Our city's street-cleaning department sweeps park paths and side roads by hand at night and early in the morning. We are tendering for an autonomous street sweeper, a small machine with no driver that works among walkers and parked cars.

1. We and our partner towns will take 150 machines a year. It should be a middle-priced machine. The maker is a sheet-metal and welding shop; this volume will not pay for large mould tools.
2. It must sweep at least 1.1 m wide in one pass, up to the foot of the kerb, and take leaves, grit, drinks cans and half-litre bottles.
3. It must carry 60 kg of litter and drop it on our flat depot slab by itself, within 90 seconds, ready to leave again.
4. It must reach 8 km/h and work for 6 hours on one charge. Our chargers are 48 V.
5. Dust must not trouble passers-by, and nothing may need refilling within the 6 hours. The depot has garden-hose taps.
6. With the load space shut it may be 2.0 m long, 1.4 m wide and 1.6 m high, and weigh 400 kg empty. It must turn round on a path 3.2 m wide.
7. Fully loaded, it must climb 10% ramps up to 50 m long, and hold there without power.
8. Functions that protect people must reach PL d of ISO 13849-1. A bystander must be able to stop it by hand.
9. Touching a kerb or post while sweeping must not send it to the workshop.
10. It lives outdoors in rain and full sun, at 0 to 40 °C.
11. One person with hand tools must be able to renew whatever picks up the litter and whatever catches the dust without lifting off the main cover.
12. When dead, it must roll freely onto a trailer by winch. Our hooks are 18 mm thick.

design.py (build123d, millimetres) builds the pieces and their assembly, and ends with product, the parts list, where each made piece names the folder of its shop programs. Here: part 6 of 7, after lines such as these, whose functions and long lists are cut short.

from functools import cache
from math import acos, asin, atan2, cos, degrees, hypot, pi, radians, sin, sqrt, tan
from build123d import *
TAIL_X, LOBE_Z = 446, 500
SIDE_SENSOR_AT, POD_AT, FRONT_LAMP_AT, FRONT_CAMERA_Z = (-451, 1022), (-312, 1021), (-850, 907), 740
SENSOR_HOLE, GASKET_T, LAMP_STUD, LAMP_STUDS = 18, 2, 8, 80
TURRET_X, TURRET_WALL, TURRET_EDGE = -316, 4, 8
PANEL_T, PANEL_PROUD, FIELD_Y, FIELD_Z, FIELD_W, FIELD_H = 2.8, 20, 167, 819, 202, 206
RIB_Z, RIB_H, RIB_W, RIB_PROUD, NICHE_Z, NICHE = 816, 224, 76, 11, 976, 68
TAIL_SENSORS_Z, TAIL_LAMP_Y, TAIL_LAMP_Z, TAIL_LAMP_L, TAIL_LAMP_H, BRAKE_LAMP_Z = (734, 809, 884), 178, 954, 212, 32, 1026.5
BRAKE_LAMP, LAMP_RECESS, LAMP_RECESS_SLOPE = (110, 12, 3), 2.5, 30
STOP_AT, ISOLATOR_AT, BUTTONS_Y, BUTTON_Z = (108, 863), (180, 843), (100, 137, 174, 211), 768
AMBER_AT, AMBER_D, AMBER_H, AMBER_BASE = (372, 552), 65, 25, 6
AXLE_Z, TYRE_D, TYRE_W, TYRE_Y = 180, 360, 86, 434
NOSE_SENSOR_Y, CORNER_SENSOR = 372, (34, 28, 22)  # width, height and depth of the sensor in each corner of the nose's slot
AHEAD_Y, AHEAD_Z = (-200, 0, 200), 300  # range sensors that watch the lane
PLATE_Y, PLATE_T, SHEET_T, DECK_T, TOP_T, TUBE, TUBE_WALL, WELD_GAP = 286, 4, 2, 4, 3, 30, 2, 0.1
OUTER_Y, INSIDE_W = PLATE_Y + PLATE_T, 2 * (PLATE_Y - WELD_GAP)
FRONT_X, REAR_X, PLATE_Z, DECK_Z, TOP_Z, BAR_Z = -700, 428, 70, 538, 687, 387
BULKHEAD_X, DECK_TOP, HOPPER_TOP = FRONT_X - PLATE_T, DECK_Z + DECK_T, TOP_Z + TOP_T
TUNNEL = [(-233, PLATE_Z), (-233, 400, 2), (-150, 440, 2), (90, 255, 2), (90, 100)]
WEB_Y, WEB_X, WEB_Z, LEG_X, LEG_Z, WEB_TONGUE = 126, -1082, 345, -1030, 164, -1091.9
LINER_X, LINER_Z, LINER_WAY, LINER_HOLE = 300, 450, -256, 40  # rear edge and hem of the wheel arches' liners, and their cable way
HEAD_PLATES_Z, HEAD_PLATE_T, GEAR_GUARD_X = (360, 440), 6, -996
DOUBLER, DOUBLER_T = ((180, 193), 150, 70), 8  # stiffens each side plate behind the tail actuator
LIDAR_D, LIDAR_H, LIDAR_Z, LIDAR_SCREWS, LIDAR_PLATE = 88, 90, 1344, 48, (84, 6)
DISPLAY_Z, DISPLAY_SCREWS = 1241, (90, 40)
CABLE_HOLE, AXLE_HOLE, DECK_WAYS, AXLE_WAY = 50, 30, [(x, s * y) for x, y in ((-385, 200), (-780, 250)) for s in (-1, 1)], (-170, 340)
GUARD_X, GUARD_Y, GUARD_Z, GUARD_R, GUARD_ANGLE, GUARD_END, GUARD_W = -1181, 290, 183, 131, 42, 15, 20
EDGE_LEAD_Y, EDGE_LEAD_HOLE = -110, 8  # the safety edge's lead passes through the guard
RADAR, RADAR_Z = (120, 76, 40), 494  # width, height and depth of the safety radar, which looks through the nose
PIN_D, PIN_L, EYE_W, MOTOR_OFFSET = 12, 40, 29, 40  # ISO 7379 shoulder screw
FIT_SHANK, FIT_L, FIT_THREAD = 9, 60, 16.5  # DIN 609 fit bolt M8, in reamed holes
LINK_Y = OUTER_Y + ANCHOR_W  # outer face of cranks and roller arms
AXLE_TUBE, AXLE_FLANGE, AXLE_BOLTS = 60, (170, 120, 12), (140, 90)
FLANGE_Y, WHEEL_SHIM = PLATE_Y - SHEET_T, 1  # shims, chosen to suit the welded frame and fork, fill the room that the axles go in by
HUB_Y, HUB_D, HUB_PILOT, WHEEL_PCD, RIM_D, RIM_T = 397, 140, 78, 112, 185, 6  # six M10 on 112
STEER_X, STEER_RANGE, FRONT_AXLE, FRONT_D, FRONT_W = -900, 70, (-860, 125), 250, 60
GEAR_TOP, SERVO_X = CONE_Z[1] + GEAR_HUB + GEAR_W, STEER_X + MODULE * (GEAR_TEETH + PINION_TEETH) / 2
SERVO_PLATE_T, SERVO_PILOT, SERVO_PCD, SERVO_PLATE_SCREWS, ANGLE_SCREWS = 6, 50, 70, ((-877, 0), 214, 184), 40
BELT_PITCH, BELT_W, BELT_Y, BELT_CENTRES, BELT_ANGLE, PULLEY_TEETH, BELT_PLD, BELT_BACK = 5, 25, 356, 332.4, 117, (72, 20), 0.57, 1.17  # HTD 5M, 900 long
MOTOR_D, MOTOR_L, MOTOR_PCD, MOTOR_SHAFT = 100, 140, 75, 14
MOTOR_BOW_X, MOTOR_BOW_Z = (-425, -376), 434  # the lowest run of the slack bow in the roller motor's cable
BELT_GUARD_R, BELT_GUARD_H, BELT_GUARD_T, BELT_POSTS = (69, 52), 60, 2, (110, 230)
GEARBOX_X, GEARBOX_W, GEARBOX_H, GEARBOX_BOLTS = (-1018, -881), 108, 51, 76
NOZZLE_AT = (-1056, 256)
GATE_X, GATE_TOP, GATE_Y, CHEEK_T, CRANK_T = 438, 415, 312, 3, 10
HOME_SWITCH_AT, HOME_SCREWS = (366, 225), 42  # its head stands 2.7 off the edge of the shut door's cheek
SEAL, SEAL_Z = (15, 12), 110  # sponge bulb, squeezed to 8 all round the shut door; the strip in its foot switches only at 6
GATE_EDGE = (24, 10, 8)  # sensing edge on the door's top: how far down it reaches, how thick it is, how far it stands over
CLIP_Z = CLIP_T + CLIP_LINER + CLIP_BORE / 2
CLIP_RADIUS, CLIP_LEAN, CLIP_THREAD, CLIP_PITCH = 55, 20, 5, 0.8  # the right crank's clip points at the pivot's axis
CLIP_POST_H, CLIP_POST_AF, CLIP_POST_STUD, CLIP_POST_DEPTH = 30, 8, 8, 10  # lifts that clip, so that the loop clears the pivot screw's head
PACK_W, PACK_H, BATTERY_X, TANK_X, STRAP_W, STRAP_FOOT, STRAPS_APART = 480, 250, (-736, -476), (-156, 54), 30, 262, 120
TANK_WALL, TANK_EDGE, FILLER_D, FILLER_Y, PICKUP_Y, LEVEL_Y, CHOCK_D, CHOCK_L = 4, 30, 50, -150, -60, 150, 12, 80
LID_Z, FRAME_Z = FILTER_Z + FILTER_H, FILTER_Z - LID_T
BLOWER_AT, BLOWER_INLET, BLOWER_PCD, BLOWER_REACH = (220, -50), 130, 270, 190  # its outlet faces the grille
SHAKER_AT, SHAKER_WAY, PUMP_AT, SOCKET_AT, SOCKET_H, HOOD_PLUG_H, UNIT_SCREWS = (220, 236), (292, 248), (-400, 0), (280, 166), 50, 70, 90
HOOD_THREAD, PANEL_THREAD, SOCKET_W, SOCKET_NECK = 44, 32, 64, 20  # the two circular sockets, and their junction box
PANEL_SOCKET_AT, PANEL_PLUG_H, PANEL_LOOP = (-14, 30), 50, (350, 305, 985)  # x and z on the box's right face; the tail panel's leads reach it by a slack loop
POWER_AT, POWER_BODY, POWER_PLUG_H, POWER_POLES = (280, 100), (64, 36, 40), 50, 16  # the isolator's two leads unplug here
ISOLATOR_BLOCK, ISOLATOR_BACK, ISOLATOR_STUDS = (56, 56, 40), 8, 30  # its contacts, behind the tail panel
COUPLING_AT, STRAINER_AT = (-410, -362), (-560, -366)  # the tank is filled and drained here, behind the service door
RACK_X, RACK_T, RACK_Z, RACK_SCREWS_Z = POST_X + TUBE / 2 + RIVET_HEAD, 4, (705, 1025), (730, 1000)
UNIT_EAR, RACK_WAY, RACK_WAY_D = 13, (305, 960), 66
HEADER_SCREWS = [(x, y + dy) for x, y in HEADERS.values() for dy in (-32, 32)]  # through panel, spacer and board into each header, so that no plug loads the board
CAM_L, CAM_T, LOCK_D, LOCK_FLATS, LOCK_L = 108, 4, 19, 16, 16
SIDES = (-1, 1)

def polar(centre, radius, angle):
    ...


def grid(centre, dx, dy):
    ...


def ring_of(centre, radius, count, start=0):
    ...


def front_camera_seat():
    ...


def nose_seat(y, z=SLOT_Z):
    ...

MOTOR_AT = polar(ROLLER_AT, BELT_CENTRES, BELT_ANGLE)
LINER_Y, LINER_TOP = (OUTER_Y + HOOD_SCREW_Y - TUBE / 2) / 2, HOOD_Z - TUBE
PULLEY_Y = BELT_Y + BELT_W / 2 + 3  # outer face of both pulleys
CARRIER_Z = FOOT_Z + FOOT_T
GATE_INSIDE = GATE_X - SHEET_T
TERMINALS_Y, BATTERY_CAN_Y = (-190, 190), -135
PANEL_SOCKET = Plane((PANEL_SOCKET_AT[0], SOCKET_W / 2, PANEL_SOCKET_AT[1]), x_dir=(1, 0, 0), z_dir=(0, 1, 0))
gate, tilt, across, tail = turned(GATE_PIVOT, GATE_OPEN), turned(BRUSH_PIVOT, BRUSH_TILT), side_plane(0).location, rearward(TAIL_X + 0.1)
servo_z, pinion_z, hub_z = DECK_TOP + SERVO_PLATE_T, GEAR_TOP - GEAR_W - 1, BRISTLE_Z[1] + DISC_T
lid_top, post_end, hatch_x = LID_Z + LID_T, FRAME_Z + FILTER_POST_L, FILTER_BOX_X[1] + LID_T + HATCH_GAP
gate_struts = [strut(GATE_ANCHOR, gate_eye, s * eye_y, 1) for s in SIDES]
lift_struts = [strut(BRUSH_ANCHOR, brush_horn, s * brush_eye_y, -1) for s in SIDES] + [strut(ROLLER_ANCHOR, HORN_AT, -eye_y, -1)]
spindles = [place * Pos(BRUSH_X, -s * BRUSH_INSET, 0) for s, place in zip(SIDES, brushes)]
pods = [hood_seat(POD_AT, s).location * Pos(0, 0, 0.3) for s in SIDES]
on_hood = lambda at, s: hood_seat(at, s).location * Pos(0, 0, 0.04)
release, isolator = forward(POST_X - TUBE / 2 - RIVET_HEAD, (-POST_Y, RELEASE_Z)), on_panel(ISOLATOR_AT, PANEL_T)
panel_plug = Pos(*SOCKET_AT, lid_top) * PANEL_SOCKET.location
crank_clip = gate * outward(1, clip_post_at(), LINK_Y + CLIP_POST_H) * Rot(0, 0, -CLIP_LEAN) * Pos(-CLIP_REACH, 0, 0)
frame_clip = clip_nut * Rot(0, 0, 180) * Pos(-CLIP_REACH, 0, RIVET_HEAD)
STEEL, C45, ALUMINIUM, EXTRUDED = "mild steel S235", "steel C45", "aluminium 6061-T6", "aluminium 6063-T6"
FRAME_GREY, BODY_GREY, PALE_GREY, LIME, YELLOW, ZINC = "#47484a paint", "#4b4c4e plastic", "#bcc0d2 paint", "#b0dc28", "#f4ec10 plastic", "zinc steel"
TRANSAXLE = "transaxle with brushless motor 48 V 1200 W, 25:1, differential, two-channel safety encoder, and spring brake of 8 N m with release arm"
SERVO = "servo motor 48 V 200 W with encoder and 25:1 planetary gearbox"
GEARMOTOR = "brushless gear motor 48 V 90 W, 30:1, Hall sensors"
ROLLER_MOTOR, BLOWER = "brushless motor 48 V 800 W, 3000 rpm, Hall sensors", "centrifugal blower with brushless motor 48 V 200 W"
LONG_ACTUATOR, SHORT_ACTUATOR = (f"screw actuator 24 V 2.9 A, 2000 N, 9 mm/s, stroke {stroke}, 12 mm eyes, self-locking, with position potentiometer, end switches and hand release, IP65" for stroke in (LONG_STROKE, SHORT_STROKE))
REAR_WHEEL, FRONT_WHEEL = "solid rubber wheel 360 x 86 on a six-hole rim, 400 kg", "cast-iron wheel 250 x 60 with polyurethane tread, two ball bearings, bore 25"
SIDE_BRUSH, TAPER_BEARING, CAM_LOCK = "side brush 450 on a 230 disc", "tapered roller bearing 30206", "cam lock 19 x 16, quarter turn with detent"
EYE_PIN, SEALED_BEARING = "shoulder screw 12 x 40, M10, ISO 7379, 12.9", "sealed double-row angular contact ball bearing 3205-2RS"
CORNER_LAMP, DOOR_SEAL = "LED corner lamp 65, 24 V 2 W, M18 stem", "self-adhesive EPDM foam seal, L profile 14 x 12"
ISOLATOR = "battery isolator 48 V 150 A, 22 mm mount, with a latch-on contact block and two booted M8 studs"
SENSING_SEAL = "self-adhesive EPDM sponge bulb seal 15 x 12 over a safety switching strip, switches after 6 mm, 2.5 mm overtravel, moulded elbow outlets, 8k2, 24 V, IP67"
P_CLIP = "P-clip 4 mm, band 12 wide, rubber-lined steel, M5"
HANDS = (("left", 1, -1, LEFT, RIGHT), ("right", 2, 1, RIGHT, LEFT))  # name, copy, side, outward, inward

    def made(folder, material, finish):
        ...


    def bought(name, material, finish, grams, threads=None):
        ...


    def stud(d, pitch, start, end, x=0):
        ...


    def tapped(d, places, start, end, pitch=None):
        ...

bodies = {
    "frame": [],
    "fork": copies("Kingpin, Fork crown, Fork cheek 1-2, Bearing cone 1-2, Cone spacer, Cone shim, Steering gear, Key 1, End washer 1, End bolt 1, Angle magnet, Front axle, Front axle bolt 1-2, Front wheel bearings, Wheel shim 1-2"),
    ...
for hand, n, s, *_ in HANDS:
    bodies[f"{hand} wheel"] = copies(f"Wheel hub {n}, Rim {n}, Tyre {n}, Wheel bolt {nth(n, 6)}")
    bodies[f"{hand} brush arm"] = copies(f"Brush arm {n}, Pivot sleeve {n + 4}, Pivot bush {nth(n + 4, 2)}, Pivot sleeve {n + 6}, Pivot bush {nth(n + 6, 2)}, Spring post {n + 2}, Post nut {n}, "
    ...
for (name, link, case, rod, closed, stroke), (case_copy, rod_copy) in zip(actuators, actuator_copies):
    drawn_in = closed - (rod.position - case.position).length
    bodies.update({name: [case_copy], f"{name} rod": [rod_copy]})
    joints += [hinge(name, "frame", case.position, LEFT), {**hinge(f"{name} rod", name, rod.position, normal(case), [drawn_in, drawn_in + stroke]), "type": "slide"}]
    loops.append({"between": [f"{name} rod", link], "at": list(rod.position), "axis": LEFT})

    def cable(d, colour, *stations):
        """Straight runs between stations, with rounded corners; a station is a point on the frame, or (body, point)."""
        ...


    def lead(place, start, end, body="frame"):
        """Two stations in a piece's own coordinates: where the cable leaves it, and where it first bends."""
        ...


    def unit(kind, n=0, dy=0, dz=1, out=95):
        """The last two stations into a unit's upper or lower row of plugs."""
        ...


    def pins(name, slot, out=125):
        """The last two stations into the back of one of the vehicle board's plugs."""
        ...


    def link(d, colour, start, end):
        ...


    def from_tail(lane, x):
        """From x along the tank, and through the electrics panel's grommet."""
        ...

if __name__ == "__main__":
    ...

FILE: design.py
    def from_nose(side, lane):
        """Up through the deck and back along the battery."""
        x, y = polar(DECK_WAYS[-1], 14, 60 * lane)
        return [(x, side * y, 470), (x, side * y, 590 + 10 * lane), (x + 50, side * (300 + 10 * lane), 590 + 10 * lane), (-340, side * (300 + 10 * lane), 590 + 10 * lane)]

    def from_side(side, lane):
        """Up through a liner's grommet."""
        x, y = polar((LINER_WAY, LINER_Y), 10, 120 * lane)
        return [(x, side * y, 490), (x, side * y, 690)]

    def over_rack(side, lane):
        """Back under the hood's roof, past the electrics panel's crest."""
        return [(x, side * (226 + 8 * lane), z) for x, z in ((-260, 1100), (60, 1080))]

    def from_power(k):
        y = POWER_AT[1] + POWER_POLES * (0.5 - k)
        return [(POWER_AT[0] - POWER_BODY[0] / 2, y, lid_top + POWER_BODY[2] / 2), (180 - 20 * k, y, lid_top + POWER_BODY[2] / 2), (170 - 20 * k, y + 40, 960), *from_tail(k, 90)]

    def on_door(*points):
        """Stations on the tail door, given as it is shut."""
        return [("tail door", tuple((gate * Pos(*p)).position)) for p in points]

    def hinged(first, second):
        """One cable from a run on each link of a hinge."""
        return {**first, "through": first["through"] + second["through"]}

    def to_panel_plug(u, v):
        """Round the slack loop, and into the back of the tail panel's plug."""
        (x, y, z), end = PANEL_LOOP, (panel_plug * Pos(u, v, PANEL_PLUG_H)).position
        return [(x + u, y, z - v), (end.X, y, end.Z), tuple(end)]

    def from_socket(k):
        y = SOCKET_AT[1] + 13 * (k - 1.5)
        return [(SOCKET_AT[0] - SOCKET_W / 2, y, lid_top + SOCKET_H / 2), (190 + 12 * k, y, lid_top + SOCKET_H / 2), *from_tail(4 + k, 110)]

    battery_x, terminal_z, tank_x = sum(BATTERY_X) / 2, DECK_TOP + PACK_H + 16, sum(TANK_X) / 2
    behind = lambda at, deep, x=396: [(TAIL_X + deep, *at), (x, *at)] + [(x - 8, at[0] + 30, 1000)] * (at[1] < 900)
    pump = lambda dx: [(PUMP_AT[0] + dx, 60, 680), (PUMP_AT[0] + dx, 60, DECK_TOP + 64)]
    leg = lambda s, dy: [(NOZZLE_AT[0], s * dy, 320), (-985, s * dy, 320), (-960, s * 235, 320)]
    sensor_lead = lambda plane: lead(plane.location, (0, 0, -24), (0, 0, -60))
    to_hub = lambda k: [(-350, -45, 1000), *unit("hub", 0, 8 * k - 40, -1 if k < 3 else 1, 110)]
    loop_y = LINK_Y + CLIP_POST_H + CLIP_Z

    # Rail 48 V, 16 A on average, 42 A on a slope and 115 A for seconds: battery > 100 A fuse > isolator > contactor > large drivers, in 25 mm2.
    #   The fuse block feeds the small drivers from behind the contactor (25 A) and the converters from ahead of it (20 A), in two-core cable from its negative bar.
    #   Transaxle (phases, encoder, brake): large driver 1, 35 A. Roller motor (phases, Hall): large driver 2, 20 A.
    #   Steering servo (phases, encoder): small driver 1, 5 A. Right and left brush motors: small drivers 2 and 4, 2.5 A each. Blower: small driver 3, 5 A.
    # Rail 24 V, 20 A, from its converter to the vehicle board in 2.5 mm2. The board feeds five actuators (H-bridges that limit at 2.9 A), and each other branch by its own resettable fuse:
    #   pump 1 A, shaker 2.5 A, lamps 1 A, corner lamps 0.5 A (all on low-side switches), buttons and switches 0.5 A, safety relay with radar and contactor coil 2 A. The thinnest core bears 4 A.
    #   Each actuator's lead has two cores for its motor and three for its potentiometer; the board reads its place and its current. Level switch and buttons 2 to 4: inputs of the board.
    # Stop circuit: both contacts of the stop button, the guard's edge, the radar's two outputs, the wheel speed from large driver 1, the brake release's switch and the board's watchdog are inputs
    #   of the safety relay. It drops the contactor's coil, the drivers' torque-off inputs and the board's relay that feeds the H-bridges, and the brake falls in with 200 N m at the wheels.
    #   It watches the contactor's mirror contact, and stays off until button 1 is pressed and let go.
    # Speed: above 0.2 m/s the safety relay wants the radar's field clear; that is 3 m long at 2.2 m/s, from which the laden machine stops in 2.2 m on a wet 10% slope.
    #   From 0.2 m/s it stops there in 27 mm after the edge has switched, of 40 mm overtravel. Lidar and range sensors slow it to that within 0.5 m of anything, and a stalled side brush stops it.
    #   Radar and edge look ahead only, so in reverse the relay allows 0.2 m/s. In bends the speed falls with the steering angle, from 2.2 m/s at 14 degrees to 0.6 m/s at full lock.
    # Tail door: it moves only at a standstill, with the corner lamps flashing. The door edge and the four sensing seals are two 8k2 loops of the safety relay, which stops the door within 2 mm and
    #   then gives the bridges back for a second, in which the board runs it back. The door's own squeeze switches no seal; the loops are muted only while both home switches see the door within 3 mm of shut.
    #   Opening has the actuators' full force. Closing, the hopper is empty: the board also runs back at 0.1 A over the learnt stroke, and goes at a third of the speed for the last 20 degrees.
    #   It keeps the actuators within 1 mm of each other until the home switches answer, and then lets each pull on by itself to 1.5 A, 1,000 N, where its screw locks. Their hand release frees the door.
    # Rail 12 V, 10 A, from its converter: computer > lidar and modem (Ethernet) and four cameras; sensor hub > ten range sensors, display and steering angle sensor; each by one cable for power and data,
    #   from a current-limited port.
    # CAN 1 joins computer, drivers and battery; it shares a sheath with the small drivers' supply and the torque-off pair. CAN 2 joins computer, sensor hub and vehicle board.
    #   The battery reports its charge, its temperature and the current that it takes and gives, and keeps the drivers off while the charger is plugged in.
    # Air: roller chamber > hopper > louvres > filter > blower > tail grille.
    # Behind the tail panel the hood's nine leads end in one plug, the panel's twelve in another, and the isolator's two in a touch-safe one. The panel's leads let it out by 150 mm to unplug it;
    #   panel and hood each come off by themselves, with no live terminal opened.
    # Cables and hoses are tied to the frame; ties and the units' own plugs are left out
    cables = [
        cable(10, "red", (battery_x, TERMINALS_Y[1], terminal_z), (battery_x, TERMINALS_Y[1], 890), (-400, 305, 890), *unit("fuse", out=130)),
        cable(10, "red", *from_power(0), (RACK_X - 125, 305, 826), unit("fuse", dz=-1)[1]),
        cable(10, "red", *from_power(1), *unit("contactor", dy=14, out=125)),
        *(cable(10, "red", *lead(isolator, *((a * ISOLATOR_STUDS / 2, ISOLATOR_BLOCK[1] / 2 + up, -ISOLATOR_BACK - ISOLATOR_BLOCK[2] / 2) for up in (20, 170))),
                *((POWER_AT[0] - a * POWER_POLES / 2, POWER_AT[1], lid_top + POWER_BODY[2] + POWER_PLUG_H + up) for up in (113 + 6 * a, 0))) for a in SIDES),
        link(10, "red", unit("contactor", dy=-14, out=110), unit("large driver", 0, 60, out=110)),
        link(8, "red", unit("large driver", 0, -60), unit("large driver", 1, 60)),
        cable(10, "black", (battery_x, TERMINALS_Y[0], terminal_z), (battery_x, TERMINALS_Y[0], 870), (-400, -175, 870), *unit("large driver", 1, -60, out=150)),
        cable(5, "grey", (battery_x, BATTERY_CAN_Y, terminal_z), (battery_x, BATTERY_CAN_Y, 845), (-400, BATTERY_CAN_Y, 845), *unit("large driver", 1, -20, out=150)),
        link(10, "black", unit("large driver", 1, 35, out=125), unit("large driver", 0, -35, out=125)),
        link(6, "red", unit("contactor", dy=-14, out=80), unit("fuse", 1, -10, out=80)),
        link(6, "red", unit("contactor", dy=14, out=95), unit("fuse", 1, 10)),
        link(6, "black", unit("large driver", 0, 35, -1, 110), unit("fuse", 1, 0, -1, 110)),
        link(7, "black", unit("fuse", 1, -10, -1, 120), unit("small driver", 2, 30, out=120)),
        link(5, "grey", unit("large driver", 0, 20), unit("small driver", 1, 0, -1)),
        link(5, "grey", unit("large driver", 0, -20, out=80), unit("large driver", 1, 20, out=80)),
        *(link(7, "black", unit("small driver", a, 30, out=70), unit("small driver", b, -30, out=70)) for a, b in ((3, 0), (0, 1), (1, 2))),
        link(7, "black", unit("fuse", 1, 10, -1, 140), unit("converter", 1, 20, -1, 140)),
        link(7, "black", unit("converter", 1, 0, out=70), unit("converter", 0, 0, -1, 70)),
        link(8, "black", unit("converter", 0, 20, out=130), pins("power", 0)),
        link(5, "black", unit("relay", 0, -36, -1, 110), pins("signal", 4, 110)),
        link(6, "black", unit("converter", 1, -22, out=100), unit("computer", 0, -75, -1, 100)),
        link(5, "grey", unit("computer", 0, 75), unit("modem", 0, -30, -1)),
        link(6, "grey", unit("computer", 0, 75, -1), unit("hub", 0, -16, -1)),
        link(5, "grey", unit("hub", 0, 36, -1), pins("signal", 8, 100)),
        link(5, "grey", unit("computer", 0, 55, -1), unit("small driver", 3, -10)),
        link(5, "yellow", unit("relay", 0, -20, -1), pins("signal", 6, 100)),
        link(5, "yellow", unit("relay", 0, 36, -1, 140), unit("contactor", dy=-14, dz=-1, out=140)),
        link(4, "yellow", unit("relay", 0, -4, -1, 120), unit("large driver", 0, 5, out=120)),
        cable(14, "orange", (-120, 180, AXLE_Z + 130), (AXLE_WAY[0], 235, AXLE_WAY[1]), (AXLE_WAY[0], 345, AXLE_WAY[1]), *from_side(1, 2), *unit("large driver", 0, 0, -1, 130)),
        # Between the roller motor's gland and the deck's grommet, 235 mm of its cable hang free and untied in a slack bow, so that the arms only bend it
        hinged(cable(11, "orange", *(("roller arms", (MOTOR_AT[0] + dx, LINK_Y - MOTOR_L + 11, MOTOR_AT[1])) for dx in (MOTOR_D / 2 - 8, MOTOR_D / 2))),
               cable(11, "orange", *((x, DECK_WAYS[1][1], MOTOR_BOW_Z) for x in MOTOR_BOW_X), (*DECK_WAYS[1], DECK_Z), (*DECK_WAYS[1], 700), *unit("large driver", 1, 0, -1, 130))),
        cable(8, "orange", (SERVO_X, 43, servo_z + 170), (SERVO_X, 120, servo_z + 170), (SERVO_X, 120, 850), (-400, 0, 850), *unit("small driver", 0, 0, -1, 120)),
        cable(5, "grey", (STEER_X, 0, servo_z + 16), (STEER_X, 0, 640), (STEER_X + 30, -110, 830), (-400, -110, 900), (-330, 45, 1000), *unit("hub", 0, 22, -1, 110)),
        cable(7, "orange", (BLOWER_AT[0], BLOWER_AT[1] + 45, LID_Z + 140), (BLOWER_AT[0], 240, LID_Z + 140), *from_tail(2, 200), *unit("small driver", 2, 0, -1, 125)),
        cable(5, "black", (SHAKER_AT[0] + 35, SHAKER_WAY[1], FRAME_Z - 27), (*SHAKER_WAY, FRAME_Z - 27), (*SHAKER_WAY, 920), *from_tail(3, 240), *pins("signal", 0)),
        cable(5, "black", (PUMP_AT[0], -75, DECK_TOP + 32), (PUMP_AT[0], -120, DECK_TOP + 32), (PUMP_AT[0], -120, 920), *pins("signal", 3, 140)),
        cable(6, "black", *lead(lift_struts[2][0], (MOTOR_OFFSET, 0, 134), (MOTOR_OFFSET, 0, 170), "roller actuator"), (-560, -390, 430), (-320, -390, 430), *from_side(-1, 2), (-330, -300, 900), *pins("power", 3, 140)),
        cable(4, "black", (tank_x, LEVEL_Y, HOPPER_TOP + PACK_H + 18.3), (tank_x, LEVEL_Y, 1000), (tank_x - 20, *RACK_WAY), (RACK_X - 125, *RACK_WAY), *pins("signal", 1)),
        cable(5, "yellow", (GEAR_GUARD_X - 20, -40, RADAR_Z - RADAR[1] / 2), (GEAR_GUARD_X - 20, -40, 332), (-960, -215, 332), (*DECK_WAYS[2], 450), (*DECK_WAYS[2], 680), (-730, -300, 680), (-340, -300, 680), (-340, -120, 920), (-330, 70, 970),
              *unit("relay", 0, -36, out=150)),
        cable(6, "black", (-95, 227, AXLE_Z + 150), (-95, -120, AXLE_Z + 150), (AXLE_WAY[0], -220, AXLE_WAY[1]), (AXLE_WAY[0], -345, AXLE_WAY[1]), *from_side(-1, 1.5), *lead(release, (0, -50, 18), (0, -13, 18))),  # Bowden cable
        cable(4, "yellow", *lead(release, (0, 13, 18), (0, 50, 18)), (-300, -240, 930), (-305, 70, 960), *unit("relay", 0, -22, out=140)),
        # The door's three sensing strips share one two-core lead, which crosses to the frame at the right pivot; the two fixed seals share another, which is clipped to the right side plate
        *(cable(4, "yellow", *on_door((GATE_INSIDE - 6, s * (OUTER_Y + 5.5), BAR_Z), (GATE_INSIDE - 6, s * (OUTER_Y + 14), BAR_Z), (GATE_INSIDE - 6, s * (OUTER_Y + 14), GATE_TOP + 20),
                                      (GATE_X + 4, s * (OUTER_Y + 4), GATE_TOP + 20), (GATE_X + 4, s * (OUTER_Y + 4), GATE_TOP + GATE_EDGE[2]))) for s in SIDES),
        # Between the crank's clip and the frame's, 150 mm of the door's lead hang free in a slack loop across the pivot's axis, so that the door only bends it
        hinged(cable(4, "yellow", *on_door((GATE_X + 4, GATE_Y - 5, GATE_TOP + GATE_EDGE[2]), (GATE_X + 4, GATE_Y - 5, 460), (425, loop_y, 460)),
                     *lead(crank_clip, (0, 30, CLIP_Z), (0, -CLIP_RADIUS, CLIP_Z), "tail door")),
               cable(4, "yellow", (298, loop_y, 570), *lead(frame_clip, *((0, frame_clip.position.Y - y, CLIP_Z) for y in (loop_y, OUTER_Y + 3))), (-310, GATE_Y - 5, 600), (-330, 240, 930),
                     *unit("relay", 0, 36, out=140))),
        cable(4, "yellow", (TUNNEL[-1][0] + 6, OUTER_Y, SEAL_Z), (TUNNEL[-1][0] + 6, OUTER_Y + 4, SEAL_Z), (TUNNEL[-1][0] + 2, OUTER_Y + 3, 300), (300, OUTER_Y + 3, BAR_Z + 5), (REAR_X - 20, OUTER_Y + 3, BAR_Z + 15),
              (REAR_X + 2, OUTER_Y + 3, BAR_Z + 15), (REAR_X + 2, OUTER_Y, BAR_Z + 15)),
        cable(4, "yellow", (REAR_X + 2, OUTER_Y, BAR_Z + 20), (REAR_X + 2, OUTER_Y + 3, BAR_Z + 20), (REAR_X - 20, OUTER_Y + 3, BAR_Z + 20), (270, OUTER_Y + 8, 425), *from_side(1, 0.5), (-330, 230, 930), *unit("relay", 0, 22, out=140)),
        cable(4, "yellow", (GUARD_X - GUARD_W / 2, EDGE_LEAD_Y, GUARD_Z), (-1095, EDGE_LEAD_Y, GUARD_Z), (-1095, -80, 320), *leg(-1, 80)[1:], *from_nose(-1, 5), (-340, -100, 900), *unit("relay", 0, 8, -1, 150)),
        cable(3, "grey", *sensor_lead(nose_seat(0, AHEAD_Z)), *leg(1, 30)[1:], *from_nose(1, 5), *to_hub(0)),
        cable(6, "grey", (TURRET_X, 6.3, LIDAR_Z), (TURRET_X, 6.3, 990), *unit("computer", 0, 55, out=120)),
        cable(5, "grey", (TURRET_X + 32, -60, DISPLAY_Z - 52), (TURRET_X + 32, -60, 1150), *unit("hub", 0, -40, out=90)),
        # From the hood's socket: lamps and buttons, stop and reset, range sensors, cameras
        cable(8, "black", *from_socket(0), *pins("signal", 2)),
        cable(6, "yellow", *from_socket(1), *unit("relay", 0, 22, -1, 125)),
        cable(8, "grey", *from_socket(2), (-360, 60, 1020), *unit("hub", 0, 40, out=115)),
        cable(8, "grey", *from_socket(3), (-350, 0, 915), *unit("computer", 0, 0, out=130)),
        cable(8, "white", (tank_x, PICKUP_Y, HOPPER_TOP + PACK_H + 18.3), (tank_x, PICKUP_Y, 1000), (tank_x + 40, -290, 1000), (tank_x + 40, -316, 660), (-330, -316, 660), (-460, STRAINER_AT[1], 600),
              (-490, STRAINER_AT[1], DECK_TOP + 20), (STRAINER_AT[0] + 34, STRAINER_AT[1], DECK_TOP + 20)),  # water
        cable(8, "white", (STRAINER_AT[0], STRAINER_AT[1] + 34, DECK_TOP + 20), (STRAINER_AT[0], -290, DECK_TOP + 20), (-450, -285, DECK_TOP + 28), (-440, -150, 720), (PUMP_AT[0] + 18, 0, 720), *pump(18)),  # water
        cable(8, "white", (*STRAINER_AT, DECK_TOP - 12), (*STRAINER_AT, 498), (-500, -395, 490), (-290, -395, 465), (-215, -375, 380), (-215, -345, 190)),  # water
        cable(12, "white", (COUPLING_AT[0] + 30, COUPLING_AT[1], DECK_TOP + 14), (-340, COUPLING_AT[1], DECK_TOP + 14), (-295, -302, 590), (-100, -302, 620), (-70, -290, 1020),
              (tank_x, FILLER_Y, 1020), (tank_x, FILLER_Y, HOPPER_TOP + PACK_H + 18.3)),  # water
    ]
    hood_leads = [(4, "grey", *lead(front_camera_seat().location, (0, 0, -24), (0, 0, -70)), (-900, -160, 880), (-600, -226, 1060), *over_rack(-1, 0))]
    panel_leads = [
        (4, "grey", *behind((0, NICHE_Z), PANEL_T - 24)),
        *((3, "grey", *behind((0, z), PANEL_PROUD + RIB_PROUD - 24, 404 + 5 * k)) for k, z in enumerate(TAIL_SENSORS_Z)),
        (5, "yellow", *behind(STOP_AT, PANEL_T - 47, 370)),
        *((3, "black", (TAIL_X + PANEL_T - 34, y, BUTTON_Z), (398, y, BUTTON_Z), (398, y + 22, 800), (398, 255 + 5 * k, 815), (398, 255 + 5 * k, 1000)) for k, y in enumerate(BUTTONS_Y)),
        *((3, "black", *behind((s * (TAIL_LAMP_Y - LAMP_STUDS / 2), TAIL_LAMP_Z), PANEL_PROUD - 7, 400)) for s in SIDES),
        # The brake lamp's runs down in the panel's hollow, and round the edge of the hood's opening
        (2.5, "black", (TAIL_X + PANEL_PROUD - LAMP_RECESS - 7, 0, BRAKE_LAMP_Z), *((TAIL_X + 2, y, z) for y, z in ((0, BRAKE_LAMP_Z), (56, BRAKE_LAMP_Z), (56, NICHE_Z))), (400, 56, NICHE_Z)),
    ]

    for hand, n, s, *_ in HANDS:
        cables += [
            cable(4, "yellow", (HOME_SWITCH_AT[0], s * (OUTER_Y + 9), HOME_SWITCH_AT[1] + 13), (HOME_SWITCH_AT[0], s * (OUTER_Y + 14), 330), (270, s * (OUTER_Y + 14), 440), *from_side(s, 0), (-310, s * 250, 900), (-320, 130 + 50 * s, 950),
                  *unit("relay", 0, 7 * s, out=150)),
            cable(8, "black", *lead(spindles[n - 1], (63, -s * 14, CARRIER_Z + GEARBOX_H + 32), (63, -s * 14, 330), f"{hand} brush swing"), (-870, s * 290, 380), *from_nose(s, 0), *unit("small driver", 2 - s, 25 * s, -1, 140)),
            cable(6, "black", *lead(lift_struts[n - 1][0], (MOTOR_OFFSET, 0, 134), (MOTOR_OFFSET, 0, 170), f"{hand} brush actuator"), (-770, s * 280, 335), *from_nose(s, 1), (-350, s * 250, 900), *pins("power", 3 + n, 140)),
            cable(6, "black", *lead(gate_struts[n - 1][0], (MOTOR_OFFSET, 0, 134), (MOTOR_OFFSET, 0, 160), f"{hand} door actuator"), (335, s * 395, 315), (250, s * 395, 450), *from_side(s, 1), (-330, s * 280, 910), *pins("power", 5 + n, 140)),
            cable(3, "grey", *sensor_lead(nose_seat(s * NOSE_SENSOR_Y)), *from_nose(s, 2), *to_hub(n)),
            cable(3, "grey", *sensor_lead(nose_seat(s * AHEAD_Y[-1], AHEAD_Z)), (-960, s * 235, 335), *from_nose(s, 4), *to_hub(n + 2)),
            cable(8, "white", (NOZZLE_AT[0], s * (WEB_Y + PLATE_T - 24), NOZZLE_AT[1]), (NOZZLE_AT[0], s * 55, NOZZLE_AT[1]), *leg(s, 55), *from_nose(s, 3)[:3], (-450, s * 330, 640), (-430, s * 150, 690), *pump(-9 + 9 * s)),  # water
        ]
        hood_leads += [
            (3, "grey", *lead(on_hood(SIDE_SENSOR_AT, s), (0, 0, -24), (0, 0, -70)), *over_rack(s, 2)),
            (2.5, "grey", *lead(pods[n - 1], (0, -16.1, 5.6), (0, -4, 5.6)), *lead(pods[n - 1], (0, 0, 3), (0, 0, -70)), *over_rack(s, 3)),
            (3, "black", *lead(on_hood(FRONT_LAMP_AT, s), (0, 0, -20), (0, 0, -70)), (-600, s * 250, 1050), *over_rack(s, 1)),
            (3, "black", *lead(on_hood(AMBER_AT, s), (0, 0, -14), (0, 0, -40)), (380, s * 400, 900), (380, s * 280, 1005)),
        ]
    cables += [cable(*run, (*at, 1010), (*at, lid_top + SOCKET_H + HOOD_PLUG_H)) for run, at in zip(hood_leads, ring_of(SOCKET_AT, 17, len(hood_leads)))]
    cables += [cable(*run, *to_panel_plug(*at)) for run, at in zip(panel_leads, ring_of((0, 0), 12, len(panel_leads)))]

    product = {
        "name": "Autonomous street sweeper",
        "yearly": 150,
        "pieces": {
            "Side plate": made("side_plate", STEEL, FRAME_GREY),
            "Doubler": made("doubler", STEEL, FRAME_GREY),
            "Nut plate": made("nut_plate", STEEL, FRAME_GREY),
            "Shroud": made("shroud", STEEL, FRAME_GREY),
            "Tunnel": made("tunnel", STEEL, FRAME_GREY),
            "Hopper back": made("hopper_back", STEEL, FRAME_GREY),
            "Cross bar": made("cross_bar", STEEL, FRAME_GREY),
            "Hopper top": made("hopper_top", STEEL, FRAME_GREY),
            "Bulkhead": made("bulkhead", STEEL, FRAME_GREY),
            "Wing rib": made("wing_rib", STEEL, FRAME_GREY),
            "Deck": made("deck", STEEL, FRAME_GREY),
            "Web": made("web", STEEL, FRAME_GREY),
            "Gusset": made("gusset", STEEL, FRAME_GREY),
            "Liner": made("liner", STEEL, FRAME_GREY),
            "Head plate": made("head_plate", STEEL, FRAME_GREY),
            "Head tube": made("head_tube", "structural steel S355", FRAME_GREY),
            "Gear guard": made("gear_guard", STEEL, FRAME_GREY),
            "Nose bar": made("nose_bar", STEEL, FRAME_GREY),
            "Sill": made("sill", STEEL, FRAME_GREY),
            "Stub tube": made("stub_tube", STEEL, FRAME_GREY),
            "Post": made("post", STEEL, FRAME_GREY),
            "Top bar": made("top_bar", STEEL, FRAME_GREY),
            "Mast": made("mast", STEEL, FRAME_GREY),
            "Lidar plate": made("lidar_plate", STEEL, FRAME_GREY),
            "Display plate": made("display_plate", STEEL, FRAME_GREY),
            "Front bracket": made("front_bracket", STEEL, FRAME_GREY),
            "Rear bracket": made("rear_bracket", STEEL, FRAME_GREY),
            "Side tab": made("side_tab", STEEL, FRAME_GREY),
            "Side stay": made("side_stay", STEEL, FRAME_GREY),
            "Brush bracket": made("brush_bracket", STEEL, FRAME_GREY),
            "Actuator lug": made("actuator_lug", STEEL, FRAME_GREY),
            "Pivot boss": made("pivot_boss", STEEL, FRAME_GREY),
            "Filter post": made("filter_post", STEEL, ZINC),
            "Chock": made("chock", STEEL, FRAME_GREY),
            "Chock pad": bought("self-adhesive EPDM foam tape 12 x 6, 80 long", "foam", "black rubber", 1),
            "Small clinch nut": {"bought": "CLINCH M5"},
            "Large clinch nut": {"bought": "CLINCH M6"},
            "Rivet nut": bought("blind rivet nut M5, flat head, sheet 0.5-3, steel", "steel", ZINC, 2, tapped(5, [(0, 0)], -6.5, -12)),
            "Blanking plug": bought("rubber blanking plug for a 6.4 mm hole, 4 mm plate", "rubber EPDM", "black rubber", 0.5),
            "Guard": made("guard", STEEL, FRAME_GREY),
            "Guard stay": made("guard_stay", STEEL, FRAME_GREY),
            "Guard bolt": {"bought": "ISO4017 M8x20"},
            "Guard nut": {"bought": "ISO7040 M8"},
            "Lead sleeve": bought("rubber cable sleeve 8 x 4.6 x 20 with a collar", "rubber EPDM", "black rubber", 1.5),
            "Safety edge": bought("safety edge 30 x 60 x 930, hollow, switches after 6 mm, 40 mm overtravel, 8k2, 24 V, IP67", "rubber EPDM", "#3c3d3f rubber", 820),
            "Radar": bought("safety radar for vehicles 24 V 3 W, PL d, 5 m, 110 degrees, switched fields, two safe outputs, IP67", "PBT-GF30", "black plastic", 380),
            "Radar screw": {"bought": "ISO4762 M5x10"},
            "Deck grommet": bought("open cable grommet 50 x 44, 4 mm plate", "rubber EPDM", "black rubber", 5),
            "Plate grommet": bought("open cable grommet 30 x 24, 4 mm plate", "rubber EPDM", "black rubber", 3),
            "Liner grommet": bought("cable grommet 40 x 34 with a slit membrane, 2 mm plate", "rubber EPDM", "black rubber", 4),
            "Shaker grommet": bought("open cable grommet 12 x 6, 3 mm plate", "rubber EPDM", "black rubber", 1),
            "Stud socket": bought("rubber socket 12 x 6 for a ball stud, 4 mm plate", "rubber EPDM", "black rubber", 1),
            "Pivot sleeve": made("pivot_sleeve", STEEL, FRAME_GREY),
            "Pivot bush": bought("flanged plain bush 16 x 18 x 12, flange 24, plastic", "PA6", "grey plastic", 1.2),
            "Pivot screw": bought("shoulder screw 16 x 40, M12, ISO 7379, 12.9", "alloy steel 12.9", "blackened steel", 108, stud(12, 1.75, -4, -18)),
            "Anchor block": made("anchor_block", STEEL, ZINC),
            "Anchor bolt": {"bought": "ISO4017 M8x50"},
            "Fit bolt": bought("hexagon fit bolt M8 x 60, shank 9 k6, DIN 609, 8.8", "steel", ZINC, 33, stud(8, 1.25, FIT_THREAD - FIT_L, -FIT_L)),
            "Fit nut": {"bought": "ISO7040 M8"},
            "Door actuator": bought(LONG_ACTUATOR, "aluminium and zinc", PALE_GREY, 1000),
            "Door actuator rod": bought(LONG_ACTUATOR, "stainless steel", "aluminium", 370),
            "Lift actuator": bought(SHORT_ACTUATOR, "aluminium and zinc", PALE_GREY, 820),
            "Lift actuator rod": bought(SHORT_ACTUATOR, "stainless steel", "aluminium", 280),
            "Anchor pin": bought(EYE_PIN, "alloy steel 12.9", "blackened steel", 58, stud(10, 1.5, -3, -16)),
            "Rod pin": bought(EYE_PIN, "alloy steel 12.9", "blackened steel", 58, stud(10, 1.5, -3, -16)),
            "Pin washer": {"bought": "ISO7089 M10"},
            "Slot washer": bought("plastic thrust washer 12.2 x 24 x 1.5", "PA6", "grey plastic", 0.6),
            "Pin nut": {"bought": "ISO7040 M10"},
            "Transaxle": bought(TRANSAXLE, "aluminium and steel", "black paint", 22000, [t for s in SIDES for t in tapped(10, grid((0, 0), *AXLE_BOLTS), s * FLANGE_Y, s * (FLANGE_Y - AXLE_FLANGE[2]))]),
            "Brake release": bought("latching lever for a 5 mm Bowden cable, with a 24 V switch", "zinc die-cast", "red paint", 160),
            "Release screw": {"bought": "ISO4762 M5x20"},
            "Axle shim": made("axle_shim", STEEL, ZINC),
            "Axle bolt": {"bought": "ISO4017 M10x20"},
            "Wheel hub": bought(TRANSAXLE, "steel", "zinc steel", 2600, tapped(10, ring_of((0, 0), WHEEL_PCD / 2, 6, 30), HUB_Y, HUB_Y - 12)),
            "Rim": bought(REAR_WHEEL, "steel", "black paint", 2400),
            "Tyre": bought(REAR_WHEEL, "rubber", "#333333 rubber", 6900),
            "Wheel bolt": {"bought": "ISO4017 M10x20"},
            "Bearing cup": bought(TAPER_BEARING, "bearing steel 100Cr6", "steel", 76),
            "Bearing cone": bought(TAPER_BEARING, "bearing steel 100Cr6", "steel", 154),
            "Kingpin seal": bought("lip seal 40 x 62 x 7, NBR", "rubber NBR", "black rubber", 27),
            "Kingpin": made("kingpin", "structural steel S355", ZINC),
            "Cone spacer": made("cone_spacer", "structural steel S355", "steel"),
            "Cone shim": bought("shim ring 30 x 42 x 0.5, DIN 988", "steel", "steel", 2.7),
            "Fork crown": made("fork_crown", STEEL, ZINC),
            "Fork cheek": made("fork_cheek", STEEL, ZINC),
            "Front wheel": bought(FRONT_WHEEL, "cast iron and polyurethane", "#333333 paint", 5800),
            "Front wheel bearings": bought(FRONT_WHEEL, "bearing steel 100Cr6", "steel", 320),
            "Front axle": made("front_axle", C45, ZINC),
            "Wheel shim": bought("shim ring 25 x 35 x 1, DIN 988", "steel", "steel", 3.7),
            "Front axle bolt": bought("hexagon bolt M10 x 25, 8.8, with threadlocker patch, DIN 267-27", "steel", ZINC, 25, stud(10, 1.5, 0, -25)),
            "Steering gear": made("steering_gear", C45, "blackened steel"),
            "Key": bought("parallel key 8 x 7 x 20, DIN 6885 A", C45, "steel", 8),
            "End washer": bought("large washer M10 x 30, ISO 7093", "steel", ZINC, 12),
            "End bolt": bought("hexagon bolt M10 x 20, A4-80, with threadlocker patch, DIN 267-27", "stainless steel 316", "steel", 22, stud(10, 1.5, 0, -20)),
            "Angle magnet": bought("diametrically magnetised disc 10 x 3, NdFeB", "steel", "chrome", 1.8),
            "Servo plate": made("servo_plate", STEEL, ZINC),
            "Servo plate washer": {"bought": "ISO7089 M6"},
            "Servo plate screw": {"bought": "ISO4762 M6x16"},
            "Steering servo": bought(SERVO, "aluminium and steel", "black paint", 3000, tapped(6, ring_of((0, 0), SERVO_PCD / 2, 4, 45), 0, 12)),
            "Servo shaft": bought(SERVO, "steel", "steel", 250, tapped(8, [(0, 0)], pinion_z + 0.5 - servo_z, pinion_z + 19.5 - servo_z)),
            "Servo screw": {"bought": "ISO4762 M6x16"},
            "Steering pinion": made("steering_pinion", C45, "blackened steel"),
            "Shaft washer": bought("large washer M8 x 24, ISO 7093", "steel", ZINC, 6),
            "Shaft bolt": bought("hexagon bolt M8 x 16, 8.8, with threadlocker patch, DIN 267-27", "steel", ZINC, 11, stud(8, 1.25, 0, -16)),
            "Angle sensor": bought("absolute magnetic angle sensor 12 V, CAN, 14 bit", "aluminium", "black paint", 60),
            "Angle sensor screw": {"bought": "ISO4762 M5x8"},
            "Idler arm": made("idler_arm", STEEL, FRAME_GREY),
            "Idler plate": made("idler_plate", STEEL, FRAME_GREY),
            "Idler dowel": {"bought": "ISO2338 10x16"},
            "Drive arm": made("drive_arm", STEEL, FRAME_GREY),
            "Tie bar": made("tie_bar", ALUMINIUM, "aluminium"),
            "Tie bolt": {"bought": "ISO4017 M10x25"},
            "Balance post": bought("spring anchor post 10 x 22 with groove, M8 x 12", "steel", ZINC, 20, stud(8, 1.25, 0, -PLATE_T - DOUBLER_T)),
            "Balance spring": bought("extension spring 2 x 20, 172 free, 0.35 N/mm, 20 N initial tension", "spring steel", ZINC, 110),
            "Bearing housing": made("bearing_housing", ALUMINIUM, "black anodised aluminium"),
            "Housing screw": {"bought": "ISO4762 M6x20"},
            "Roller bearing outer": bought(SEALED_BEARING, "bearing steel 100Cr6", "steel", 110),
            "Roller bearing inner": bought(SEALED_BEARING, "bearing steel 100Cr6", "steel", 70),
            "Idler hub": made("idler_hub", C45, ZINC),
            "Drive hub": made("drive_hub", C45, ZINC),
            "Drive dog": bought("slotted spring pin ISO 8752 10 x 80, heavy duty, 70.16 kN", "spring steel", "blackened steel", 30),
            "Roller brush": bought("roller brush 300 x 552, six rows, core bore 70", "PP", "#26221e plastic", 3600),
            "Roller pulley": bought("timing pulley HTD 5M, 72 teeth, 25 wide, bore 25 with keyway", "aluminium", "black paint", 790),
            "Roller motor": bought(ROLLER_MOTOR, "aluminium and steel", "black paint", 5100, tapped(6, ring_of((0, 0), MOTOR_PCD / 2, 4, BELT_ANGLE + 45), 0, -12)),
            "Roller motor shaft": bought(ROLLER_MOTOR, "steel", "steel", 110, tapped(5, [(0, 0)], PULLEY_Y - LINK_Y - 0.5, PULLEY_Y - LINK_Y - 14.5)),
            "Motor screw": {"bought": "ISO4762 M6x16"},
            "Motor pulley": bought("timing pulley HTD 5M, 20 teeth, 25 wide, bore 14 with keyway", "steel", "blackened steel", 130),
            "Small washer": bought("mudguard washer M5 x 20", "steel", ZINC, 3),
            "Small end screw": bought("socket screw M5 x 10, 8.8, with threadlocker patch, DIN 267-27", "steel", ZINC, 3, stud(5, 0.8, 0, -10)),
            "Belt": bought("timing belt round-tooth 5 mm, 25 wide, endless, 900 long, 180 teeth", "rubber", "black rubber", 76),
            "Belt post": bought("hexagon pillar 10 x 60, M6 stud 10 long, M6 hole 14 deep", "brass", "brass", 43, stud(6, 1, 0, -10) + tapped(6, [(0, 0)], BELT_GUARD_H, BELT_GUARD_H - 14)),
            "Belt guard": made("belt_guard", "ABS", BODY_GREY),
            "Belt guard washer": bought("large washer M6 x 18, ISO 7093", "steel", "blackened steel", 3),
            "Belt guard screw": {"bought": "ISO7380 M6x12"},
            "Roller cover": made("roller_cover", STEEL, FRAME_GREY),
            "Cover knob": bought("star knob 25, M5x10 stud, DIN 6336", "PA6-GF30", "black plastic", 8, stud(5, 0.8, 0, -10)),
            "Cover screw": {"bought": "ISO7380 M5x10"},
            "Skirt": made("skirt", "rubber NR", "#333333 rubber"),
            "Flap": made("flap", "rubber NR", "#333333 rubber"),
            "Clamp strip": made("clamp_strip", STEEL, FRAME_GREY),
            "Skirt screw": {"bought": "ISO7380 M5x12"},
            "Flap screw": {"bought": "ISO7380 M5x10"},
            "Brush arm": made("brush_arm", STEEL, PALE_GREY),
            "Brush carrier": made("brush_carrier", STEEL, PALE_GREY),
            "Brush foot": made("brush_foot", STEEL, FRAME_GREY),
            "Foot bolt": {"bought": "ISO4762 M8x20"},
            "Foot nut": {"bought": "ISO7040 M8"},
            "Spring post": bought("spring anchor post 10 x 39 with groove, M8 x 20", "steel", ZINC, 33, stud(8, 1.25, 0, -20)),
            "Post nut": {"bought": "ISO7040 M8"},
            "Return spring": bought("extension spring 2.8 x 18, 95 free inside the eyes, 7.4 N/mm, 45 N initial tension, crossed eyes", "spring steel", ZINC, 60),
            "Gearbox bolt": {"bought": "ISO4017 M8x16"},
            "Brush gearbox": bought(GEARMOTOR, "aluminium and steel", "#606264 paint", 1700, tapped(8, grid((0, 0), GEARBOX_BOLTS, GEARBOX_BOLTS), 0, 16)),
            "Brush motor": bought(GEARMOTOR, "aluminium and steel", PALE_GREY, 1100),
            "Brush shaft": bought(GEARMOTOR, "steel", "steel", 220, tapped(8, [(0, 0)], hub_z + 0.5 - CARRIER_Z, hub_z + 19.5 - CARRIER_Z)),
            "Brush hub": made("brush_hub", C45, ZINC),
            "Brush disc": bought(SIDE_BRUSH, "PP", "#2f5a2c plastic", 430),
            "Bristles": bought(SIDE_BRUSH, "PP", "#33302c plastic", 650),
            "Disc bolt": {"bought": "ISO4017 M8x25"},
            "Tail door skin": made("tail_door_skin", STEEL, FRAME_GREY),
            "Tail door cheek": made("tail_door_cheek", STEEL, FRAME_GREY),
            "Tail door rib": made("tail_door_rib", STEEL, FRAME_GREY),
            "Tail door crank": made("tail_door_crank", STEEL, FRAME_GREY),
            "Crank screw": {"bought": "ISO7380 M8x25"},
            "Crank nut": {"bought": "ISO7040 M8"},
            "Tail door seal": bought(f"{SENSING_SEAL}, 580 long", "foam", "black rubber", 45),
            "Edge seal": bought(f"{SENSING_SEAL}, 570 long", "foam", "black rubber", 45),
            "Door edge": bought("self-adhesive corner safety edge 32 x 12 x 620, switches after 2 mm, 5 mm overtravel, 8k2, 24 V, IP67", "rubber EPDM", "#3c3d3f rubber", 120),
            "Clip post": bought("male-female hexagon standoff M5 x 30 + 8, 8 across flats, brass", "brass", "brass", 13.87,
                                stud(CLIP_THREAD, CLIP_PITCH, -1.5 * CLIP_PITCH, -CLIP_POST_STUD) + tapped(CLIP_THREAD, [(0, 0)], CLIP_POST_H, CLIP_POST_H - CLIP_POST_DEPTH)),
            "Clip band": bought(P_CLIP, ZINC, ZINC, 3.9),
            "Clip liner": bought(P_CLIP, "rubber EPDM", "black rubber", 0.5),
            "Crank clip screw": {"bought": "ISO4762 M5x10"},
            "Frame clip screw": {"bought": "ISO4762 M5x20"},
            "Home switch": bought("inductive safety switch 24 V, side sensing, 8 mm range, flange mount", "stainless steel", "aluminium", 90),
            "Home switch screw": {"bought": "ISO4762 M5x10"},
            "Battery": bought("lithium iron phosphate battery 48 V 100 Ah with protection board on CAN, thermistor, terminal covers and charge socket with pilot contact, IP67", "steel", "#28405c paint", 38000),
            "Water tank": made("water_tank", "HDPE", "white plastic"),
            "Filler cap": bought("rubber filler plug 50 with float valve, vent and 10 mm hose barb", "rubber EPDM", "black rubber", 90),
            "Pickup": bought("rubber suction tube with plug 18, 8 mm hose", "rubber EPDM", "black rubber", 20),
            "Level switch": bought("reed float switch 24 V 0.5 A on a 240 stem, with rubber plug 18", "rubber EPDM and PP", "black rubber", 30),
            "Strainer": bought("water strainer 50 microns with clear bowl and drain cock, hollow M18 stem, two 8 mm barbs", "PP", "white plastic", 70, stud(SENSOR_HOLE, 1, -0.5, -12)),
            "Fill coupling": bought("garden hose coupling with check valve, M18 stem, 10 mm side barb", "brass", "brass", 120, stud(SENSOR_HOLE, 1, -0.5, -12)),
            "Coupling nut": bought("panel nut M18 x 1", "brass", "brass", 8, tapped(SENSOR_HOLE, [(0, 0)], 0, 4, 1)),
            "Strap": made("strap", STEEL, ZINC),
            "Strap pad": made("strap_pad", "foam", "black rubber"),
            "Strap screw": {"bought": "ISO4762 M6x12"},
            "Pump": bought("diaphragm pump 24 V 12 W, 0.2 l/min, self-priming, safe to run dry, with a 7 bar bypass valve and two outlets, IP65", "steel and PP", "black paint", 650),
            "Nozzle": bought("mist nozzle M10 x 1, 0.03 l/min at 7 bar, with anti-drip valve, 8 mm hose", "brass", "brass", 28, stud(10, 1, 0, -12)),
            "Nozzle nut": {"bought": "ISO4035 M10x1"},
            "Filter": bought("panel filter 290 x 440, polyester, 3.2 m2, 125 high with its two 5 mm foam gaskets squeezed to 3.5", "polyester and steel", "#e8e2cf plastic", 2400),
            "Filter lid": made("filter_lid", STEEL, FRAME_GREY),
            "Filter cheek": made("filter_cheek", STEEL, FRAME_GREY),
            "Hatch frame": made("hatch_frame", STEEL, FRAME_GREY),
            "Filter hatch": made("filter_hatch", STEEL, FRAME_GREY),
            "Hatch rib": made("hatch_rib", STEEL, FRAME_GREY),
            "Hatch gasket": made("hatch_gasket", "foam", "black rubber"),
            "Hatch knob": bought("star knob 25, M5x10 stud, DIN 6336", "PA6-GF30", "black plastic", 8, stud(5, 0.8, 0, -10)),
            "Knob retainer": bought("nylon retaining washer for M5, 10 x 2", "PA6", "white plastic", 0.2),
            "Shaker frame": made("shaker_frame", STEEL, ZINC),
            "Louvre": made("louvre", STEEL, ZINC),
            "Filter buffer": bought("hollow rubber spring 32 x 16.5 x 21.5, 40 Shore A", "rubber NR", "black rubber", 14),
            "Buffer washer": bought("mudguard washer M8 x 32", "steel", ZINC, 12),
            "Star knob": bought("star knob 40, M8x20 stud, DIN 6336", "PA6-GF30", "black plastic", 30, stud(8, 1.25, 0, -20)),
            "Blower": bought(BLOWER, "aluminium and steel", "#8a8d90 paint", 3200),
            "Impeller": bought(BLOWER, "aluminium", "aluminium", 600),
            "Blower screw": {"bought": "ISO4762 M6x12"},
            "Shaker": bought("vibration motor 24 V 35 W, IP65, with a plug in its lead", "aluminium and steel", "#8a8d90 paint", 900),
            "Hood socket": bought("circular sockets, 56 ways M44 x 1.5 and 37 ways M32 x 1.5, keyed, on their junction box, IP67", "aluminium", "#8a8d90 paint", 360,
                                  stud(HOOD_THREAD, 1.5, SOCKET_H + 2, SOCKET_H + SOCKET_NECK)
                                  + [{"male": True, "d": PANEL_THREAD, "pitch": 1.5, "from": list(PANEL_SOCKET.offset(2).origin), "to": list(PANEL_SOCKET.offset(SOCKET_NECK).origin)}]),
            "Hood plug": bought("circular plug, 56 ways, keyed, M44 x 1.5, IP67", "aluminium", "#8a8d90 paint", 160, tapped(HOOD_THREAD, [(0, 0)], 2, SOCKET_NECK, 1.5)),
            "Panel plug": bought("circular plug, 37 ways, keyed, M32 x 1.5, IP67", "aluminium", "#8a8d90 paint", 80, tapped(PANEL_THREAD, [(0, 0)], 2, SOCKET_NECK, 1.5)),
            "Power socket": bought("power socket 48 V 120 A, two poles for 25 mm2, keyed, touch-safe, on a foot, IP67", "PBT-GF30", "red plastic", 140),
            "Power plug": bought("power plug 48 V 120 A, two poles for 25 mm2, keyed, latching, touch-safe, IP67", "PBT-GF30", "red plastic", 110),
            "Foot screw": {"bought": "ISO4762 M6x12"},
            "Electrics panel": made("electrics_panel", "aluminium 5052-H32", "aluminium"),
            "Panel grommet": bought("open cable grommet 66 x 60, 4 mm plate", "rubber EPDM", "black rubber", 7),
            "Panel screw": {"bought": "ISO4762 M5x20"},
            "Computer": bought("fanless edge computer 12 V 40 W, 2 CAN, 2 Ethernet, 4 camera inputs, IP67", "aluminium", "black paint", 1500),
            "Modem": bought("4G router with GNSS and inertial unit 12 V 6 W, IP67", "aluminium", "black paint", 320),
            "Sensor hub": bought("sensor hub 12 V 3 W, 12 ultrasonic inputs, 4 CAN ports, IP67", "aluminium", "black paint", 280),
            "Safety relay": bought("configurable safety relay 24 V 4 W, PL d, 12 safe inputs, four 8k2 inputs, speed monitor, monitored reset, three outputs of 6 A, IP67", "PA6-GF30", "yellow plastic", 350),
            "Large driver": bought("brushless motor driver 48 V 35 A, 80 A peak, CAN, safe torque off, brake output, IP65", "aluminium", "aluminium", 1100),
            "Small driver": bought("brushless servo driver 48 V 8 A, 20 A peak, CAN, safe torque off, IP65", "aluminium", "black paint", 300),
            "Converter 24 V": bought("DC converter 48 V to 24 V 20 A, current-limited, IP67", "aluminium", "aluminium", 300),
            "Converter 12 V": bought("DC converter 48 V to 12 V 10 A, current-limited, IP67", "aluminium", "aluminium", 300),
            "Contactor": bought("contactor 48 V 150 A, coil 24 V, with precharge, mirror contact and terminal boots, IP67", "PA6-GF30", "black plastic", 450),
            "Fuse": bought("fuse 100 A 80 V in its holder, IP67", "PA6-GF30", "red plastic", 130),
            "Fuse block": bought("fuse block 58 V with two separate ways, 25 A and 20 A, and a negative bar, IP67", "PA6-GF30", "black plastic", 110),
            "Unit screw": {"bought": "ISO4762 M5x10"},
            "Standoff": {"bought": "STANDOFF M3x12"},
            "Vehicle board": made("vehicle_board", "FR4", "green plastic"),
            "Board screw": {"bought": "ISO4762 M3x6"},
            "Board header": bought("sealed board header, 35 ways of 17 A, keyed, with two M3 inserts, IP67", "PBT-GF30", "black plastic", 45, tapped(3, [(0, y) for _, y in HEADER_SCREWS[:2]], 0, 10, 0.5)),
            "Header spacer": bought("self-clinching spacer 5.4 x 12, plain 3.2 bore", "steel", ZINC, 1.4),
            "Header screw": {"bought": "ISO4762 M3x20"},
            "Header gasket": made("header_gasket", "foam", "black rubber"),
            "Board plug": bought("sealed plug, 35 ways of 17 A, keyed, latching, IP67", "PBT-GF30", "black plastic", 40),
            "Board gasket": made("board_gasket", "foam", "black rubber"),
            "Board cover": made("board_cover", "ABS", BODY_GREY),
            "Board cover screw": {"bought": "ISO4762 M5x12"},
            "Lidar": bought("lidar, 16 beams, 12 V 10 W, Ethernet", "aluminium", "chrome", 830, tapped(4, grid((0, 0), LIDAR_SCREWS, LIDAR_SCREWS), 0, 9)),
            "Lidar screw": {"bought": "ISO4762 M4x12"},
            "Display": bought("LED matrix display 200 x 104, 12 V 8 W", "aluminium", "black paint", 420, tapped(5, grid((0, 0), *DISPLAY_SCREWS), 0, 12)),
            "Display screw": {"bought": "ISO4762 M5x12"},
            "Hood": made("hood", "HDPE", LIME + " plastic"),
            "Hood insert": {"bought": "INSERT M6x5"},
            "Hood sleeve": made("hood_sleeve", "stainless steel 304", "steel"),
            "Hood washer": bought("mudguard washer M6 x 25", "steel", "blackened steel", 5),
            "Hood screw": {"bought": "ISO4762 M6x40"},
            "Door seal": bought(f"{DOOR_SEAL}, 1000 long", "foam", "black rubber", 15),
            "Hinge seal": bought(f"{DOOR_SEAL}, 110 long", "foam", "black rubber", 2),
            "Turret": made("turret", "HDPE", LIME + " plastic"),
            "Turret tape": bought("self-adhesive EPDM foam tape 10 x 2, 890 long", "foam", "black rubber", 2.5),
            "Lidar grommet": bought("open cable grommet 93 x 87, 4 mm plate", "rubber EPDM", "black rubber", 10),
            "Turret insert": {"bought": "INSERT M6x5"},
            "Turret screw": {"bought": "ISO7380 M6x12"},
            "Visor insert": {"bought": "INSERT M3x6"},
            "Visor tape": bought("self-adhesive EPDM foam tape 6 x 2, 810 long", "foam", "black rubber", 1.4),
            "Visor": made("visor", "acrylic", "#c4c8c6 plastic"),
            "Visor screw": {"bought": "ISO7380 M3x8"},
            "Pod": made("pod", "ASA", LIME + " plastic"),
            "Pod grommet": bought("cable grommet 12 x 3, 5 mm plate", "rubber EPDM", "black rubber", 1.2),
            "Pod screw": {"bought": "TAPPING 4.2x16"},
            "Pod camera": bought("miniature camera 10 x 14, 12 V 1 W", "aluminium", "black paint", 6),
            "Camera": bought("wide-angle camera 12 V 2 W, M18 body", "aluminium", "#8b93a6 paint", 45, stud(SENSOR_HOLE, 1, -0.5, -14)),
            "Range sensor": bought("ultrasonic range sensor 12 V 0.5 W, M18 body", "PBT-GF30", "#a9aeb8 plastic", 22, stud(SENSOR_HOLE, 1, -0.5, -14)),
            "Corner sensor": bought("wide-beam range sensor 12 V 0.5 W, block head on an M18 stem", "PBT-GF30", "#8f96c0 plastic", 35, stud(SENSOR_HOLE, 1, -0.5, -14)),
            "Front lamp": bought("LED marker lamp 88 x 40, 24 V 2 W, M18 stem", "PC", YELLOW, 25, stud(SENSOR_HOLE, 1, -0.5, -14)),
            "Corner lamp": bought(CORNER_LAMP, "PC", "#e8a428 plastic", 45, stud(SENSOR_HOLE, 1, -AMBER_BASE - 0.5, -AMBER_BASE - 14)),
            "Corner lamp base": bought(CORNER_LAMP, "ABS", "#d5d7da plastic", 15),
            "Sensor gasket": bought("sealing washer 18 x 26 x 2", "rubber EPDM", "black rubber", 0.7),
            "Sensor nut": bought("panel nut M18 x 1", "PA6", "black plastic", 1.5, tapped(SENSOR_HOLE, [(0, 0)], 0, 4, 1)),
            "Tail panel": made("tail_panel", "ABS", "#e8601c paint"),
            "Tail panel insert": {"bought": "INSERT M5x5"},
            "Tail panel screw": {"bought": "ISO7380 M5x10"},
            "Tail lamp": bought("LED lamp bar 212 x 32, 24 V 4 W, two hollow M8 studs", "PC", YELLOW, 60, [t for a in SIDES for t in stud(LAMP_STUD, 1.25, 0, -7, a * LAMP_STUDS / 2)]),
            "Brake lamp": bought("LED lamp 110 x 12, 24 V 1 W, hollow M8 stud", "PC", "#b9a59b plastic", 12, stud(LAMP_STUD, 1.25, 0, -7)),
            "Lamp nut": {"bought": "ISO4035 M8"},
            "Stop button": bought("emergency stop button 22 mm, 40 mm head, twist release, 2 NC of 10 A", "PA6", "red plastic", 56, stud(22, 1.5, -0.5, -13)),
            "Isolator": bought(ISOLATOR, "PA6-GF30", "#3a3c40 plastic", 90, stud(22, 1.5, -0.5, -7.5)),
            "Isolator block": bought(ISOLATOR, "PA6-GF30", "#3a3c40 plastic", 190),
            "Push button": bought("push button 22 mm, 24 V 2 A", "stainless steel", "#6c6e72 paint", 35, stud(22, 1.5, -0.5, -13)),
            "Panel nut": bought("panel nut M22 x 1.5", "PA6", "black plastic", 2, tapped(22, [(0, 0)], 0, 4, 1.5)),
            "Service door": made("service_door", "ABS", LIME + " paint"),
            "Fixed leaf": made("fixed_leaf", EXTRUDED, "#55585a anodised aluminium"),
            "Leaf screw": {"bought": "ISO4762 M5x20"},
            "Moving leaf": made("moving_leaf", EXTRUDED, "#55585a anodised aluminium"),
            "Hinge pin": {"bought": "ISO2338 6x80"},
            "Lock barrel": bought(CAM_LOCK, "zinc die-cast", "chrome", 26, stud(LOCK_D, 1, 0, -LOCK_L)),
            "Lock plug": bought(CAM_LOCK, "zinc die-cast", "chrome", 18, tapped(5, [(0, 0)], -LOCK_L - CAM_T, 7.8 - LOCK_L)),
            "Lock nut": bought("panel nut M19 x 1", "steel", ZINC, 3, tapped(LOCK_D, [(0, 0)], 0, 3, 1)),
            "Lock cam": made("lock_cam", STEEL, ZINC),
            "Left side": made("left_side", "ASA", BODY_GREY),
            "Right side": made("right_side", "ASA", BODY_GREY),
            "Ball stud": bought("bond-on ball stud 8, 20 mm stand-off", "ABS", "black plastic", 2),
            "Long ball stud": bought("bond-on ball stud 8, 28 mm stand-off", "ABS", "black plastic", 2.5),
            "Side washer": bought("mudguard washer M6 x 25", "steel", "blackened steel", 5),
            "Side screw": {"bought": "ISO7380 M6x16", "finish": "blackened steel"},
            "Nose": made("nose", "ASA", BODY_GREY),
            "Nose washer": bought("large washer M6 x 18, ISO 7093", "steel", "blackened steel", 3),
            "Nose screw": {"bought": "ISO7380 M6x16", "finish": "blackened steel"},
        },
        "bodies": bodies,
